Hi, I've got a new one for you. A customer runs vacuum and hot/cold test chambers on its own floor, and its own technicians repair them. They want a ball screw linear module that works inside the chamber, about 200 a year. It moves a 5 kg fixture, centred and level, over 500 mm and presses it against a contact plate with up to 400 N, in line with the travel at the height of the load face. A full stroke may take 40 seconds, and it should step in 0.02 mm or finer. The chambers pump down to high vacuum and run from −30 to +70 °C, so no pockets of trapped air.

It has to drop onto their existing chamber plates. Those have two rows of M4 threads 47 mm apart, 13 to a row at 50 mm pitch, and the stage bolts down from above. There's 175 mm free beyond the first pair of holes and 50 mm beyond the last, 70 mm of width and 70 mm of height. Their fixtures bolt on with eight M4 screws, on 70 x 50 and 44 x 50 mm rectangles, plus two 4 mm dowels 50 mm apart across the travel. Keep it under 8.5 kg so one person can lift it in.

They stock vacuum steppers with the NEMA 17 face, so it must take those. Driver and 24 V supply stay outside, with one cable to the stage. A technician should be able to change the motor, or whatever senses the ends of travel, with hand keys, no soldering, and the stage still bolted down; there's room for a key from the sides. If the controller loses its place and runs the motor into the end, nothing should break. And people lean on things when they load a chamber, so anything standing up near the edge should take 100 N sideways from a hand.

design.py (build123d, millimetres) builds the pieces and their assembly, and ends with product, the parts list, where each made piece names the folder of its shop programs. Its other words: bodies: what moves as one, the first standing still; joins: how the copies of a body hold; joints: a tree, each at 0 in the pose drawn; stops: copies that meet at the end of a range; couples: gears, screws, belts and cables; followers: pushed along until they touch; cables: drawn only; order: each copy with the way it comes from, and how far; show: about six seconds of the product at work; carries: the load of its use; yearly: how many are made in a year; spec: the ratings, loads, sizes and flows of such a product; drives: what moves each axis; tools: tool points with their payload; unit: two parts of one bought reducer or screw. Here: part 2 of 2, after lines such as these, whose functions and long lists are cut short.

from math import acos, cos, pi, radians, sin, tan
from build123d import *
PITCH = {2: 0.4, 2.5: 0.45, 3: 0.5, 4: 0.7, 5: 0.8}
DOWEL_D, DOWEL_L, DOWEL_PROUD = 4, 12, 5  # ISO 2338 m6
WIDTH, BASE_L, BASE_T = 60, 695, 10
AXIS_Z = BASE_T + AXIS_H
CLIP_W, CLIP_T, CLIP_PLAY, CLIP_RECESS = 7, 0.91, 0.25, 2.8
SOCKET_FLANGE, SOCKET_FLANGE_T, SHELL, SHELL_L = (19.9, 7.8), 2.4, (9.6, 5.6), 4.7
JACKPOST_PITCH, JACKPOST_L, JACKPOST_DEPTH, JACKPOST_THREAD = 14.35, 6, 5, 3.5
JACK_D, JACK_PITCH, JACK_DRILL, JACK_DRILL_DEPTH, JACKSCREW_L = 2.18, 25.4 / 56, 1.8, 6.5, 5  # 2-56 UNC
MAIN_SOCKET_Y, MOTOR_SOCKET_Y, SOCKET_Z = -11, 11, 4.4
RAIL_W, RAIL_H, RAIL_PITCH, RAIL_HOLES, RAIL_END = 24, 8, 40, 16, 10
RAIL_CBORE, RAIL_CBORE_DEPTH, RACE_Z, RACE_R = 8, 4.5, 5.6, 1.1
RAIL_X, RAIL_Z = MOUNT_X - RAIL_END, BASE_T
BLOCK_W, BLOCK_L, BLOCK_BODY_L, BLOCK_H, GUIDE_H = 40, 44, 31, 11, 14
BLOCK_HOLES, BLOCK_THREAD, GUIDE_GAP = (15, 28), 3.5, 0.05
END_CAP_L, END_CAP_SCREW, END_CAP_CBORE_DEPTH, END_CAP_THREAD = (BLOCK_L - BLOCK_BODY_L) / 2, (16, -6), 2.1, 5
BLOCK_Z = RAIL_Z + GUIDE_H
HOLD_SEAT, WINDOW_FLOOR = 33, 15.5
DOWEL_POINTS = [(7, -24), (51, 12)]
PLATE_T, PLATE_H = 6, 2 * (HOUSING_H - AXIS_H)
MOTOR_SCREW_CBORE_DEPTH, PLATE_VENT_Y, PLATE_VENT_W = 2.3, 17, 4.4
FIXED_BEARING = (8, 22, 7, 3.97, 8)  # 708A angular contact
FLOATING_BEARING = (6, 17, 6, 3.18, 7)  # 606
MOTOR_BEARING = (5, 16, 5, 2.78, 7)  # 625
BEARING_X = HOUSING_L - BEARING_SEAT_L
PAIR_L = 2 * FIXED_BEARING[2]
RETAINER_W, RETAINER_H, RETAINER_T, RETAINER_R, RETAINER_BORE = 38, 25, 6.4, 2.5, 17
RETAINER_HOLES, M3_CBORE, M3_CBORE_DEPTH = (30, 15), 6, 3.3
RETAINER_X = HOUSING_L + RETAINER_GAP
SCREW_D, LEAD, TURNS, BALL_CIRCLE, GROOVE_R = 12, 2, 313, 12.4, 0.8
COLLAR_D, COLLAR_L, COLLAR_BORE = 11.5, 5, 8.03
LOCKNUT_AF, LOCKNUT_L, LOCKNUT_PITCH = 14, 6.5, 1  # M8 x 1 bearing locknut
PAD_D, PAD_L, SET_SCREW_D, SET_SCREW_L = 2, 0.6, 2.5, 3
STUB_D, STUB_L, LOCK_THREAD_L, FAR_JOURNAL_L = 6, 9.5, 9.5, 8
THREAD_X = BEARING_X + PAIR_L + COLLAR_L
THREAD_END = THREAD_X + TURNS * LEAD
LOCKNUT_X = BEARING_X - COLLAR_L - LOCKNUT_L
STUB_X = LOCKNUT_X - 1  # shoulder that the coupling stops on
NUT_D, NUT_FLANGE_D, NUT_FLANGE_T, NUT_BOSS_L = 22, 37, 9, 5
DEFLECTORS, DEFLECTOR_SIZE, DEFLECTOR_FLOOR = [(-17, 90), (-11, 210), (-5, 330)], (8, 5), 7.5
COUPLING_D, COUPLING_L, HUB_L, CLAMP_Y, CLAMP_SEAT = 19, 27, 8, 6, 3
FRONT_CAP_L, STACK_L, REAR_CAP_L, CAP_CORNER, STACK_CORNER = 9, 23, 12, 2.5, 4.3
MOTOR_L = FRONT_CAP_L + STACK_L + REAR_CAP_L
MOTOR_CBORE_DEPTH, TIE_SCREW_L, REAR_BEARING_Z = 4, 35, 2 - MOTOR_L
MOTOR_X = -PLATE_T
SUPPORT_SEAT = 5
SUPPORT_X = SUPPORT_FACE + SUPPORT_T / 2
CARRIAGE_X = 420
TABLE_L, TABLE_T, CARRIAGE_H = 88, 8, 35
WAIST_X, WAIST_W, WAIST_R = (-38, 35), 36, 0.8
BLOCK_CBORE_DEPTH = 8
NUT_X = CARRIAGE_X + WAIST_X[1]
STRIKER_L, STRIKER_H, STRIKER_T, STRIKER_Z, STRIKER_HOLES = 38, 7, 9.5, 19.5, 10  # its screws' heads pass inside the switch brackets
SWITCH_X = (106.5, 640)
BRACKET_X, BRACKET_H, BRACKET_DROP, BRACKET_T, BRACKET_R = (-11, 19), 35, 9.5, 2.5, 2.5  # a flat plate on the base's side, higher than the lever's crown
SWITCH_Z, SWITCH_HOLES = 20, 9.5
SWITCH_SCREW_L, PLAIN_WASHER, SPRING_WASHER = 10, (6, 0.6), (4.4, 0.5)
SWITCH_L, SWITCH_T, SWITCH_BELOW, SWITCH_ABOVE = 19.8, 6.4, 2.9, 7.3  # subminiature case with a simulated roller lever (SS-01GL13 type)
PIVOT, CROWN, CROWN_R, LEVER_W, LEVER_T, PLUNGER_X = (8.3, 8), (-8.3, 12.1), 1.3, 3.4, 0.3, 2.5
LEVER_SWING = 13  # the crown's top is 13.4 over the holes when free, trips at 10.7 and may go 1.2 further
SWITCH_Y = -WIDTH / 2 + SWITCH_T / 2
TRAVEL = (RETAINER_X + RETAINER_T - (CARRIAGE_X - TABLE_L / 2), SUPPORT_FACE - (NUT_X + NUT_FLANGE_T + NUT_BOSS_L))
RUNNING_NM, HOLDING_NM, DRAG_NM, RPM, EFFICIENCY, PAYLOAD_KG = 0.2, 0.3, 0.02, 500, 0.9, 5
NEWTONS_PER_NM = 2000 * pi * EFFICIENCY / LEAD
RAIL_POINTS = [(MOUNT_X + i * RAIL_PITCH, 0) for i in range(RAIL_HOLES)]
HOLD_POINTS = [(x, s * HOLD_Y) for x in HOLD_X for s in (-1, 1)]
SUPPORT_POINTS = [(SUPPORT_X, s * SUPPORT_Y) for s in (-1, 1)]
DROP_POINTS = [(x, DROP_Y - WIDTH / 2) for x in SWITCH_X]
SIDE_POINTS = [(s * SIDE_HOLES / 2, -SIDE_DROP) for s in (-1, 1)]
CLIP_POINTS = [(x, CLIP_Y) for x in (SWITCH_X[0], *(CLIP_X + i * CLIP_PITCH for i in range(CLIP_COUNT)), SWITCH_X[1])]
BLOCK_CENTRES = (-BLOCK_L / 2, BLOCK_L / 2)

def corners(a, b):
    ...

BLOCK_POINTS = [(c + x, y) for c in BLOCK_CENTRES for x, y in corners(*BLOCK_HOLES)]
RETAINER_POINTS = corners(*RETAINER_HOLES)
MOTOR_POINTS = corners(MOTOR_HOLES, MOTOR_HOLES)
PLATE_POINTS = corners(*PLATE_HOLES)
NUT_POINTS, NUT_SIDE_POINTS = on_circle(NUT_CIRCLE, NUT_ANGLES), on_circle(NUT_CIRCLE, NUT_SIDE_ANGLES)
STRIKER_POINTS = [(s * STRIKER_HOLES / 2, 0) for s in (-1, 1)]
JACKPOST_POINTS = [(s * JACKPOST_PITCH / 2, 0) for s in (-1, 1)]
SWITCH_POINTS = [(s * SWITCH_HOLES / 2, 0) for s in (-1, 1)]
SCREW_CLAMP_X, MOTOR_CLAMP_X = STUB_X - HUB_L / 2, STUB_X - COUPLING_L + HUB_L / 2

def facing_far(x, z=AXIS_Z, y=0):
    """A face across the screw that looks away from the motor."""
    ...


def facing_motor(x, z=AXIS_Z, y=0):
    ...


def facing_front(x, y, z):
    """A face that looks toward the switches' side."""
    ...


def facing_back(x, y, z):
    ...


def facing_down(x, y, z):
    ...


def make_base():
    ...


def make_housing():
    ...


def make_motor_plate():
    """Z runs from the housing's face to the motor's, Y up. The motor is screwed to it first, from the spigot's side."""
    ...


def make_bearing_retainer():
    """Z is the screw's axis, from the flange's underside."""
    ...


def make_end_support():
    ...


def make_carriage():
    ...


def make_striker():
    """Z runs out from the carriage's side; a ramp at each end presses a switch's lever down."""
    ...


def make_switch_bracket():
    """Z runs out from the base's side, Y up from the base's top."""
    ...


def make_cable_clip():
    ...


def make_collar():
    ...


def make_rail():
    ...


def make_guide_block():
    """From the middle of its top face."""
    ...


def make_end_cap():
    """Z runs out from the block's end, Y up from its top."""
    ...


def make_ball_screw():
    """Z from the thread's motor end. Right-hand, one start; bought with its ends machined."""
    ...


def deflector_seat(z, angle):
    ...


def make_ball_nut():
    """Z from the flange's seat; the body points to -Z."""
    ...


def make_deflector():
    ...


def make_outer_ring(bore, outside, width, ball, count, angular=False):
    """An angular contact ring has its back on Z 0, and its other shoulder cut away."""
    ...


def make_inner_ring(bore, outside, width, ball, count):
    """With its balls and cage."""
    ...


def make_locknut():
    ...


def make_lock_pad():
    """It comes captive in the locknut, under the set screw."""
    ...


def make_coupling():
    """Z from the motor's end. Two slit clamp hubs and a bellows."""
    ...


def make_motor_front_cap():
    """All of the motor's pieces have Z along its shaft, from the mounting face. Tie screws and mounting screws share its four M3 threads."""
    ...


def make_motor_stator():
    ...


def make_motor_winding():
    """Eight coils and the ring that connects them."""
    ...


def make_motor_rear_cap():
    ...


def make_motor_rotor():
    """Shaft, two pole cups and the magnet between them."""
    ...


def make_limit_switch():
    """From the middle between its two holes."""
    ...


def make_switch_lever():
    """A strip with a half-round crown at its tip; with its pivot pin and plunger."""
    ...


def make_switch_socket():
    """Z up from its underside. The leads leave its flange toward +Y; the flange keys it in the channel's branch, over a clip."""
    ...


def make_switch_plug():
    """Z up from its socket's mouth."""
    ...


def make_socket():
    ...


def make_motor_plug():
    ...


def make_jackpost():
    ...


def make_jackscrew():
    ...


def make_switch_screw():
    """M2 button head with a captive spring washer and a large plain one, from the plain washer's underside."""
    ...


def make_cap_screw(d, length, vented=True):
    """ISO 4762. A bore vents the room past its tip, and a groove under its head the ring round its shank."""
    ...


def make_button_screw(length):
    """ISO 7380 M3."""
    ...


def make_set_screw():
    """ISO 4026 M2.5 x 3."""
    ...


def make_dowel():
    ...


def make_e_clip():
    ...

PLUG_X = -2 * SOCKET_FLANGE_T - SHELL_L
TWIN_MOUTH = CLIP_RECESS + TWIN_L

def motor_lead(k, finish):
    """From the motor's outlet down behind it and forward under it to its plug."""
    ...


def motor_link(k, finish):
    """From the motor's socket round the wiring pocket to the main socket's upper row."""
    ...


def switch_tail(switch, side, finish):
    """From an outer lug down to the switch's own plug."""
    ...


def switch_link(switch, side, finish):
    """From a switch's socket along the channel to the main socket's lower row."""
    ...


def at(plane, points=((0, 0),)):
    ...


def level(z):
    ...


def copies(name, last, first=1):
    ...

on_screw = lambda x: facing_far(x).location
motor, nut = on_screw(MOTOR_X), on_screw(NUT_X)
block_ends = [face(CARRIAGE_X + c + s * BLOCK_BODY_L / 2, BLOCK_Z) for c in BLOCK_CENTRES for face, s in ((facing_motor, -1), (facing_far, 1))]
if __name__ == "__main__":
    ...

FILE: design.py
    end_cap_screws = [p for end in block_ends for p in at(end.offset(END_CAP_L - END_CAP_CBORE_DEPTH), [(s * END_CAP_SCREW[0], END_CAP_SCREW[1]) for s in (-1, 1)])]
    fixed_bearings = [face(BEARING_X + FIXED_BEARING[2]).location for face in (facing_motor, facing_far)]  # back to back
    motor_bearings = [motor * Pos(0, 0, -MOTOR_BEARING[2]), motor * Pos(0, 0, REAR_BEARING_Z)]
    switches = [Pos(x, SWITCH_Y, BASE_T + SWITCH_Z) for x in SWITCH_X]
    striker_face = facing_front(CARRIAGE_X, -WAIST_W / 2, BLOCK_Z + STRIKER_Z)
    socket_faces = [facing_motor(0, SOCKET_Z, y) for y in (MAIN_SOCKET_Y, MOTOR_SOCKET_Y)]
    clamp_seats = [Pos(SCREW_CLAMP_X, CLAMP_Y, AXIS_Z + CLAMP_SEAT), facing_back(MOTOR_CLAMP_X, CLAMP_SEAT, AXIS_Z - CLAMP_Y).location]
    pad_seat = Pos(LOCKNUT_X + LOCKNUT_L / 2, 0, AXIS_Z + FIXED_BEARING[0] / 2)

    block, end_cap, deflector, collar, dowel = make_guide_block(), make_end_cap(), make_deflector(), make_collar(), make_dowel()
    bracket, switch, lever = make_switch_bracket(), make_limit_switch(), make_switch_lever()
    switch_socket, switch_plug, jackscrew = make_switch_socket(), make_switch_plug(), make_jackscrew()
    clip, socket, jackpost, switch_screw = make_cable_clip(), make_socket(), make_jackpost(), make_switch_screw()
    fixed_outer, fixed_inner = make_outer_ring(*FIXED_BEARING, angular=True), make_inner_ring(*FIXED_BEARING)
    motor_outer, motor_inner = make_outer_ring(*MOTOR_BEARING), make_inner_ring(*MOTOR_BEARING)
    m2x8, m4x10, m5x12, m5x40 = (make_cap_screw(*size) for size in ((2, 8), (4, 10), (5, 12), (5, 40)))
    m3x8, m3x10, m3x30, tie_screw = (make_cap_screw(3, length) for length in (8, 10, 30, TIE_SCREW_L))
    m25x8 = make_cap_screw(2.5, 8, vented=False)
    button_6, button_8, button_12, button_16 = (make_button_screw(length) for length in (6, 8, 12, 16))

    assembly = Compound(children=[
        Pos(0, 0, 0) * make_base(),  # Base-1
        Pos(0, 0, BASE_T) * make_housing(),  # Housing-1
        facing_motor(0).location * make_motor_plate(),  # Motor plate-1
        on_screw(RETAINER_X) * make_bearing_retainer(),  # Bearing retainer-1
        Pos(SUPPORT_X, 0, BASE_T) * make_end_support(),  # End support-1
        Pos(CARRIAGE_X, 0, BLOCK_Z) * make_carriage(),  # Carriage-1
        striker_face.location * make_striker(),  # Striker-1
        Pos(RAIL_X, 0, RAIL_Z) * make_rail(),  # Rail-1
        *[Pos(CARRIAGE_X + c, 0, BLOCK_Z) * block for c in BLOCK_CENTRES],  # Guide block
        *[end.location * end_cap for end in block_ends],  # End cap
        *[place * m2x8 for place in end_cap_screws],  # End cap screw
        on_screw(THREAD_X) * make_ball_screw(),  # Ball screw-1
        nut * make_ball_nut(),  # Ball nut-1
        *[nut * deflector_seat(*d) * deflector for d in DEFLECTORS],  # Deflector
        *[place * fixed_outer for place in fixed_bearings],  # Fixed bearing outer ring
        *[place * fixed_inner for place in fixed_bearings],  # Fixed bearing inner ring
        on_screw(THREAD_END) * make_outer_ring(*FLOATING_BEARING),  # Floating bearing outer ring-1
        on_screw(THREAD_END) * make_inner_ring(*FLOATING_BEARING),  # Floating bearing inner ring-1
        on_screw(THREAD_END + FLOATING_BEARING[2]) * make_e_clip(),  # Retaining clip-1
        *[on_screw(x) * collar for x in (BEARING_X + PAIR_L, BEARING_X - COLLAR_L)],  # Collar
        on_screw(LOCKNUT_X) * make_locknut(),  # Locknut-1
        pad_seat * make_lock_pad(),  # Lock pad-1
        pad_seat * Pos(0, 0, PAD_L + SET_SCREW_L) * make_set_screw(),  # Set screw-1
        on_screw(STUB_X - COUPLING_L) * make_coupling(),  # Coupling-1
        *[place * m25x8 for place in clamp_seats],  # Clamp screw
        motor * make_motor_front_cap(),  # Motor front cap-1
        motor * make_motor_stator(),  # Motor stator-1
        motor * make_motor_winding(),  # Motor winding-1
        motor * make_motor_rear_cap(),  # Motor rear cap-1
        *[place * tie_screw for place in at(facing_motor(MOTOR_X - MOTOR_L + MOTOR_CBORE_DEPTH), MOTOR_POINTS)],  # Motor tie screw
        motor * make_motor_rotor(),  # Motor rotor-1
        *[place * motor_outer for place in motor_bearings],  # Motor bearing outer ring
        *[place * motor_inner for place in motor_bearings],  # Motor bearing inner ring
        *[facing_front(x, -WIDTH / 2, BASE_T).location * bracket for x in SWITCH_X],  # Switch bracket
        *[place * switch_socket for place in at(level(CLIP_RECESS), DROP_POINTS)],  # Switch socket
        *[place * switch_plug for place in at(level(TWIN_MOUTH), DROP_POINTS)],  # Switch plug
        *[place * switch for place in switches],  # Limit switch
        *[place * lever for place in switches],  # Switch lever
        *[place * clip for place in at(level(CLIP_RECESS - CLIP_T), CLIP_POINTS)],  # Cable clip
        *[face.location * socket for face in socket_faces],  # Socket
        *[place * jackpost for face in socket_faces for place in at(face.offset(SOCKET_FLANGE_T), JACKPOST_POINTS)],  # Jackpost
        facing_far(PLUG_X, SOCKET_Z, MOTOR_SOCKET_Y).location * make_motor_plug(),  # Motor plug-1
        *[place * jackscrew for place in at(facing_motor(PLUG_X, SOCKET_Z, MOTOR_SOCKET_Y), JACKPOST_POINTS)],  # Plug screw
        *[place * dowel for place in at(level(BASE_T + DOWEL_PROUD - DOWEL_L), DOWEL_POINTS)],  # Dowel
        *[place * m4x10 for place in at(level(RAIL_Z + RAIL_H - RAIL_CBORE_DEPTH), RAIL_POINTS)],  # Rail screw
        *[place * m5x40 for place in at(level(BASE_T + HOLD_SEAT), HOLD_POINTS)],  # Housing screw
        *[place * m5x12 for place in at(level(BASE_T + SUPPORT_SEAT), SUPPORT_POINTS)],  # Support screw
        *[place * m3x10 for place in at(facing_far(RETAINER_X + RETAINER_T - M3_CBORE_DEPTH), RETAINER_POINTS)],  # Retainer screw
        *[place * button_8 for place in at(facing_far(-MOTOR_SCREW_CBORE_DEPTH), MOTOR_POINTS)],  # Motor screw
        *[place * m3x8 for place in at(facing_motor(MOTOR_X + M3_CBORE_DEPTH), PLATE_POINTS)],  # Plate screw
        *[Pos(CARRIAGE_X + x, y, BLOCK_Z + CARRIAGE_H - BLOCK_CBORE_DEPTH) * m3x30 for x, y in BLOCK_POINTS],  # Block screw
        *[place * button_16 for place in at(facing_far(NUT_X + NUT_FLANGE_T), NUT_POINTS)],  # Nut screw
        *[place * button_12 for place in at(facing_far(NUT_X + NUT_FLANGE_T), NUT_SIDE_POINTS)],  # Nut side screw
        *[place * button_16 for place in at(striker_face.offset(STRIKER_T), STRIKER_POINTS)],  # Striker screw
        *[place * button_8 for x in SWITCH_X for place in at(facing_front(x, -WIDTH / 2 - BRACKET_T, BASE_T), SIDE_POINTS)],  # Bracket screw
        *[place * switch_screw for x in SWITCH_X for place in at(facing_back(x, SWITCH_Y + SWITCH_T / 2, BASE_T + SWITCH_Z), SWITCH_POINTS)],  # Switch screw
        *[facing_down(x, y, CLIP_RECESS - CLIP_T).location * button_6 for x, y in CLIP_POINTS],  # Clip screw
    ])

GUIDE = "stainless wide miniature linear guide, size 24, rail 620 with two blocks, vacuum grade"
BALL_SCREW = "stainless ball screw 12 x 2 with flanged nut, ends machined, 3 mm hexagon socket in the far end, dry film"
STEPPER = "vacuum stepper motor 39 x 39 x 44, 1.8 deg, 24 V 1.5 A, 0.3 N m, 22 pilot, four M3 on 31"
FIXED = "angular contact ball bearing 708A, 8 x 22 x 7, matched pair back to back (DB), 50 N preload, stainless, open, PFPE vacuum grease"
FLOATING = "ball bearing 606, 6 x 17 x 6, radial clearance MC5 (13 to 20 um), stainless, open, PFPE vacuum grease"
LOCKNUT = "stainless bearing locknut M8 x 1, 14 across flats, with captive brass pad"
SWITCH = "subminiature microswitch, simulated roller lever (SS-01GL13 type), 30 V 0.1 A, vacuum grade"
STEEL, SATIN = "stainless steel", "#b4b0a4 satin stainless steel"
X_WAY, Y_WAY, Z_WAY = [1, 0, 0], [0, 1, 0], [0, 0, 1]
BACK_X, BACK_Y, BACK_Z = [-1, 0, 0], [0, -1, 0], [0, 0, -1]


def made(folder, material="stainless steel 420", finish=SATIN):
    return {"folder": folder, "material": material, "finish": finish}


def bought(name, grams, finish=STEEL, material="stainless steel 420", **more):
    return {"bought": name, "grams": grams, "finish": finish, "material": material, **more}


def standard(name):
    return {"bought": name, "finish": STEEL, "material": "stainless steel 316"}


def vented(name):
    return standard(f"{name} vented")


def thread(male, d, start, end, pitch=None):
    return {"male": male, "d": d, "pitch": pitch or PITCH[d], "from": list(start), "to": list(end)}


def put(pieces, way, travel):
    return {"put": pieces, "from": way, "travel": travel}


MOTOR_CASE = ["Motor front cap-1", "Motor stator-1", "Motor winding-1", "Motor rear cap-1", *copies("Motor tie screw", 4), *copies("Motor bearing outer ring", 2)]
MOTOR_SHAFT = ["Motor rotor-1", *copies("Motor bearing inner ring", 2)]
BLOCKS = [["Guide block-1", *copies("End cap", 2), *copies("End cap screw", 4)],
          ["Guide block-2", *copies("End cap", 4, first=3), *copies("End cap screw", 8, first=5)]]
NUT = ["Ball nut-1", *copies("Deflector", 3)]

product = {
    "name": "Vacuum ball screw linear module",
    "yearly": 200,
    "pieces": {
        "Base": made("base"),
        "Housing": made("housing"),
        "Motor plate": made("motor_plate"),
        "Bearing retainer": made("bearing_retainer"),
        "End support": made("end_support"),
        "Carriage": made("carriage"),
        "Striker": made("striker"),
        "Switch bracket": made("switch_bracket", "stainless steel 304"),
        "Cable clip": made("cable_clip", "stainless steel 304"),
        "Collar": made("collar"),
        "Rail": bought(GUIDE, 850),
        "Guide block": bought(GUIDE, 68, threads=[
            *[thread(False, 3, (x, y, 0), (x, y, -BLOCK_THREAD)) for x, y in corners(*BLOCK_HOLES)],
            *[thread(False, 2, (x, y, END_CAP_SCREW[1]), (x * (1 - 2 * END_CAP_THREAD / BLOCK_BODY_L), y, END_CAP_SCREW[1])) for x, y in corners(BLOCK_BODY_L, 2 * END_CAP_SCREW[0])]]),
        "End cap": bought(GUIDE, 3, "black plastic", "PPS-GF40"),
        "End cap screw": bought(GUIDE, 0.3, threads=[thread(True, 2, (0, 0, 0), (0, 0, -8))]),
        "Ball screw": bought(BALL_SCREW, 495, threads=[
            thread(True, FIXED_BEARING[0], (0, 0, STUB_X - THREAD_X), (0, 0, STUB_X - THREAD_X + LOCK_THREAD_L), LOCKNUT_PITCH)]),
        "Ball nut": bought(BALL_SCREW, 105),
        "Deflector": bought(BALL_SCREW, 0.7),
        "Fixed bearing outer ring": bought(FIXED, 6.5),
        "Fixed bearing inner ring": bought(FIXED, 5.5),
        "Floating bearing outer ring": bought(FLOATING, 3.2),
        "Floating bearing inner ring": bought(FLOATING, 2.8),
        "Retaining clip": standard("DIN6799 5"),
        "Locknut": bought(LOCKNUT, 6, threads=[
            thread(False, FIXED_BEARING[0], (0, 0, 0), (0, 0, LOCKNUT_L), LOCKNUT_PITCH),
            thread(False, SET_SCREW_D, (0, LOCKNUT_AF / 2, LOCKNUT_L / 2), (0, FIXED_BEARING[0] / 2, LOCKNUT_L / 2))]),
        "Lock pad": bought(LOCKNUT, 0.02, "brass", "brass C360"),
        "Set screw": standard("ISO4026 M2.5x3"),
        "Coupling": bought("stainless bellows coupling 19 x 27 with clamp hubs, bores 5 and 6, 1.5 N m", 30, material="stainless steel 304", threads=[
            thread(False, 2.5, (-0.4, -CLAMP_Y, HUB_L / 2), (-6, -CLAMP_Y, HUB_L / 2)),
            thread(False, 2.5, (CLAMP_Y, -0.4, COUPLING_L - HUB_L / 2), (CLAMP_Y, -6, COUPLING_L - HUB_L / 2))]),
        "Clamp screw": standard("ISO4762 M2.5x8"),
        "Motor front cap": bought(STEPPER, 26, "black paint", "aluminium 6061-T6", threads=[
            thread(False, 3, (x, y, 0), (x, y, -FRONT_CAP_L)) for x, y in MOTOR_POINTS]),
        "Motor stator": bought(STEPPER, 130, "black paint", "electrical steel M400-50A"),
        "Motor winding": bought(STEPPER, 40, "copper", "copper"),
        "Motor rear cap": bought(STEPPER, 33, "black paint", "aluminium 6061-T6"),
        "Motor tie screw": bought(STEPPER, 2, threads=[thread(True, 3, (0, 0, 0), (0, 0, -TIE_SCREW_L))]),
        "Motor rotor": bought(STEPPER, 58),
        "Motor bearing outer ring": bought(STEPPER, 2.7),
        "Motor bearing inner ring": bought(STEPPER, 2),
        "Limit switch": bought(SWITCH, 1.6, "black plastic", "PPS-GF40"),
        "Switch lever": bought(SWITCH, 0.2, material="stainless spring steel 301"),
        "Socket": bought("Micro-D 9 socket, keyed, 3 A a contact, PEEK insert", 3, material="stainless steel 304"),
        "Motor plug": bought("Micro-D 9 plug, keyed, 3 A a contact, PEEK insert", 3, material="stainless steel 304"),
        "Switch socket": bought("two-way socket, keyed, 1 A a contact, PEEK", 0.3, "beige plastic", "PPS-GF40"),
        "Switch plug": bought("two-way plug, keyed, 1 A a contact, PEEK", 0.2, "beige plastic", "PPS-GF40"),
        "Jackpost": bought("Micro-D jackpost 2-56 UNC, vented", 0.4, material="stainless steel 303", threads=[
            thread(True, JACK_D, (0, 0, 0), (0, 0, -JACKPOST_L), JACK_PITCH),
            thread(False, JACK_D, (0, 0, SHELL_L), (0, 0, SHELL_L - JACKPOST_THREAD), JACK_PITCH)]),
        "Plug screw": bought("Micro-D jackscrew 2-56 UNC, vented", 0.3, material="stainless steel 303", threads=[
            thread(True, JACK_D, (0, 0, 0), (0, 0, -JACKSCREW_L), JACK_PITCH)]),
        "Dowel": vented("ISO2338 4x12"),
        "Rail screw": vented("ISO4762 M4x10"),
        "Housing screw": vented("ISO4762 M5x40"),
        "Support screw": vented("ISO4762 M5x12"),
        "Retainer screw": vented("ISO4762 M3x10"),
        "Motor screw": vented("ISO7380 M3x8"),
        "Plate screw": vented("ISO4762 M3x8"),
        "Block screw": vented("ISO4762 M3x30"),
        "Nut screw": vented("ISO7380 M3x16"),
        "Nut side screw": vented("ISO7380 M3x12"),
        "Striker screw": vented("ISO7380 M3x16"),
        "Bracket screw": vented("ISO7380 M3x8"),
        "Switch screw": bought("button head socket screw M2 x 10 with captive spring and plain washers", 0.4, material="stainless steel 316", threads=[
            thread(True, 2, (0, 0, 0), (0, 0, PLAIN_WASHER[1] + SPRING_WASHER[1] - SWITCH_SCREW_L))]),
        "Clip screw": vented("ISO7380 M3x6"),
    },
    "bodies": {
        "frame": ["Base-1"],
        "carriage": ["Carriage-1", "Striker-1", *BLOCKS[0], *BLOCKS[1], *NUT, *copies("Block screw", 8), *copies("Nut screw", 4), *copies("Nut side screw", 2), *copies("Striker screw", 2)],
        "screw": ["Ball screw-1", *copies("Fixed bearing inner ring", 2), "Floating bearing inner ring-1", "Retaining clip-1", *copies("Collar", 2),
                  "Locknut-1", "Lock pad-1", "Set screw-1", "Coupling-1", *copies("Clamp screw", 2), *MOTOR_SHAFT],
        "home lever": ["Switch lever-1"],
        "far lever": ["Switch lever-2"],
    },
    "joins": [
        *[[d, "Base-1", "press"] for d in copies("Dowel", 2)],
        ["Floating bearing inner ring-1", "Ball screw-1", "press"],
        *[[f"Switch plug-{n}", f"Switch socket-{n}", "press"] for n in (1, 2)],  # a friction fit, parted by hand
        ["Coupling-1", "Ball screw-1", "clamp"],
        ["Coupling-1", "Motor rotor-1", "clamp"],
    ],
    "joints": [
        {"name": "travel", "type": "slide", "on": "frame", "moves": "carriage", "at": [CARRIAGE_X, 0, RAIL_Z + RACE_Z], "axis": X_WAY, "range": list(TRAVEL)},
        {"name": "screw", "type": "hinge", "on": "frame", "moves": "screw", "at": [BEARING_X + PAIR_L / 2, 0, AXIS_Z], "axis": X_WAY},
        *[{"name": name, "type": "hinge", "on": "frame", "moves": name, "at": [x + PIVOT[0], SWITCH_Y, BASE_T + SWITCH_Z + PIVOT[1]], "axis": Y_WAY, "range": [-LEVER_SWING, 0]}
          for name, x in zip(("home lever", "far lever"), SWITCH_X)],
    ],
    "stops": [
        {"joint": "travel", "at": TRAVEL[0], "between": ["Carriage-1", "Bearing retainer-1"]},
        {"joint": "travel", "at": TRAVEL[1], "between": ["Ball nut-1", "End support-1"]},
    ],
    "couples": [{"follows": "screw", "drive": "travel", "ratio": -360 / LEAD, "between": ["Ball screw-1", "Ball nut-1"], "unit": True}],
    # The striker's flat is 10 over the switches' holes, 0.7 past their trip; its ramps reach up to 15.
    # The switches trip 505 apart: the home one 3 mm before its hard stop, the far one 17.
    "followers": [
        {"joint": "home lever", "between": ["Switch lever-1", "Striker-1"], "toward": 1},
        {"joint": "far lever", "between": ["Switch lever-2", "Striker-1"], "toward": 1},
    ],
    "drives": [{"joint": "travel", "by": ["Motor stator-1", "Motor rotor-1"], "rated": round((RUNNING_NM - DRAG_NM) * NEWTONS_PER_NM),
                "peak": round((HOLDING_NM - DRAG_NM) * NEWTONS_PER_NM), "speed": round(RPM * LEAD / 60, 1), "brake": False}],
    "tools": [{"on": "Carriage-1", "at": [CARRIAGE_X, 0, BLOCK_Z + CARRIAGE_H], "payload_kg": PAYLOAD_KG}],
    # Driver, controller, supply and stop button stand outside the chamber; their cable plugs into the main socket, 3 A a contact.
    # Motor rail: 24 V behind a 3 A fuse, 1.5 A a phase from a two-phase chopper driver, halved at rest; the heat leaves through the flange.
    # Phase A: black and green leads; phase B: red and blue. They run from the upper row to the motor's socket, and on from its plug.
    # Sensor rail: 24 V, 10 mA, from the controller's limit inputs. Home switch, COM and NC: white leads; far switch: yellow.
    # They run from the lower row to a two-way socket under each switch, and on from its plug; those tails are soldered on the bench.
    # Each switch opens at its end, and the controller blocks travel that way. The main socket's shell bonds the cable's screen to the frame.
    # The stage has no guard: the stop button and the chamber's door cut the driver's supply. No brake, encoder or fan.
    # The four sockets and their eight links are one harness, made on the bench and laid into the base's open underside.
    "cables": [
        *[way(k - 1.5, f"{colour} plastic") for way in (motor_lead, motor_link) for k, colour in enumerate(("black", "green", "red", "blue"))],
        *[way(k, side, f"{colour} plastic") for way in (switch_tail, switch_link) for k, colour in enumerate(("white", "yellow")) for side in (-1, 1)],
    ],
    # The screws that turn, ride on the carriage or hold the motor or the retainer take a vacuum-grade thread lock
    "order": [
        {"put": ["Base-1"]},
        put(copies("Socket", 2), BACK_Z, 15),
        put(copies("Jackpost", 4), BACK_X, 20),
        put(copies("Switch socket", 2), BACK_Z, 15),
        put(copies("Cable clip", len(CLIP_POINTS)), BACK_Z, 10),
        put(copies("Clip screw", len(CLIP_POINTS)), BACK_Z, 15),
        put(copies("Dowel", 2), Z_WAY, 20),
        put(["Rail-1"], Z_WAY, 20),
        put(copies("Rail screw", RAIL_HOLES), Z_WAY, 25),  # tightened in turn, with the rail pressed against the shoulder
        put(BLOCKS[0], X_WAY, 330),
        put(BLOCKS[1], X_WAY, 290),
        put(copies("Switch bracket", 2), BACK_Y, 20),
        put(copies("Bracket screw", 4), BACK_Y, 20),
        put([*copies("Limit switch", 2), *copies("Switch lever", 2)], Z_WAY, 25),  # a pair whose trip heights lie within 0.3
        put(copies("Switch screw", 4), Y_WAY, 15),
        {"put": copies("Switch plug", 2), "path": [[0, 0, 6.5], [0, 7, 0], [0, 0, 40]]},
        {"group": "housing", "steps": [
            {"put": ["Housing-1"]},
            put(["Fixed bearing outer ring-1", "Fixed bearing inner ring-1"], X_WAY, 25),  # the outer ring's thin face to the shoulder
            put(["Fixed bearing outer ring-2", "Fixed bearing inner ring-2"], X_WAY, 20),  # back to back with it, the pair's V mark in line
            put(["Bearing retainer-1"], X_WAY, 15),
            put(copies("Retainer screw", 4), X_WAY, 20)]},  # crosswise to 0.6 N m, with an even gap
        put(["@housing"], Z_WAY, 30),
        put(copies("Housing screw", 4), Z_WAY, 60),
        put(["Carriage-1"], Z_WAY, 30),
        put(copies("Block screw", 8), Z_WAY, 45),
        put(["Striker-1"], BACK_Y, 20),
        put(copies("Striker screw", 2), BACK_Y, 25),  # tightened at the far switch, with the striker set 0.7 past the click; its ramps take a film of PFPE grease
        {"group": "screw", "steps": [
            {"put": ["Ball screw-1", *NUT]},
            put(["Collar-1"], BACK_X, 50),
            put(["Floating bearing outer ring-1", "Floating bearing inner ring-1"], X_WAY, 15),  # pressed on by its inner ring
            put(["Retaining clip-1"], BACK_Y, 15)]},
        put(["@screw"], X_WAY, 680),  # slides into the pair by hand
        put([*copies("Nut screw", 4), *copies("Nut side screw", 2)], X_WAY, 25),  # tightened with the carriage at the motor end
        put(["Collar-2"], BACK_X, 55),
        # 2.3 N m with a deep socket through the register, against a key in the far end; it closes the pair's ground-in preload
        put(["Locknut-1", "Lock pad-1"], BACK_X, 50),
        put(["Set screw-1"], Z_WAY, 20),
        put(["End support-1"], X_WAY, 20),
        put(copies("Support screw", 2), Z_WAY, 50),  # tightened with the carriage at the far end
        put(["Coupling-1"], BACK_X, 45),  # up to the screw's shoulder
        put(["Clamp screw-1"], Z_WAY, 25),
        {"group": "motor", "steps": [
            {"put": [*MOTOR_CASE, *MOTOR_SHAFT]},
            put(["Motor plate-1"], X_WAY, 30),
            put(copies("Motor screw", 4), X_WAY, 15)]},
        put(["@motor"], BACK_X, 30),
        put(copies("Plate screw", 4), BACK_X, 55),
        put(["Clamp screw-2"], Y_WAY, 40),  # last, so that the bellows stays at its free length
        put(["Motor plug-1"], BACK_X, 15),
        put(copies("Plug screw", 2), BACK_X, 15),
    ],
    "show": [
        {"move": {"travel": TRAVEL[0] + 2}, "seconds": 2},
        {"move": {"travel": TRAVEL[1] - 15}, "seconds": 3},
        {"move": {"travel": 0}, "seconds": 1.5},
    ],
    "carries": [{"on": ["Carriage-1"], "newtons": 10 * PAYLOAD_KG}],
    "spec": {
        "size": [BASE_L + PLATE_T + MOTOR_L, WIDTH + BRACKET_T + 1.65, BLOCK_Z + CARRIAGE_H],  # over the bracket screws' heads
        "grams": 7400,
        "volts": 24,
        # The stalled motor against a hard stop, and a hand on the top of a switch bracket
        "loads": [{"joint": "travel", "newtons": round(HOLDING_NM * NEWTONS_PER_NM)},
                  {"on": "Switch bracket-2", "newtons": 100, "way": Y_WAY, "at": [SWITCH_X[1], -WIDTH / 2 - BRACKET_T, BASE_T + BRACKET_H - BRACKET_R]}],
        "mates": [["Motor plate-1", "NEMA 17"]],
    },
}
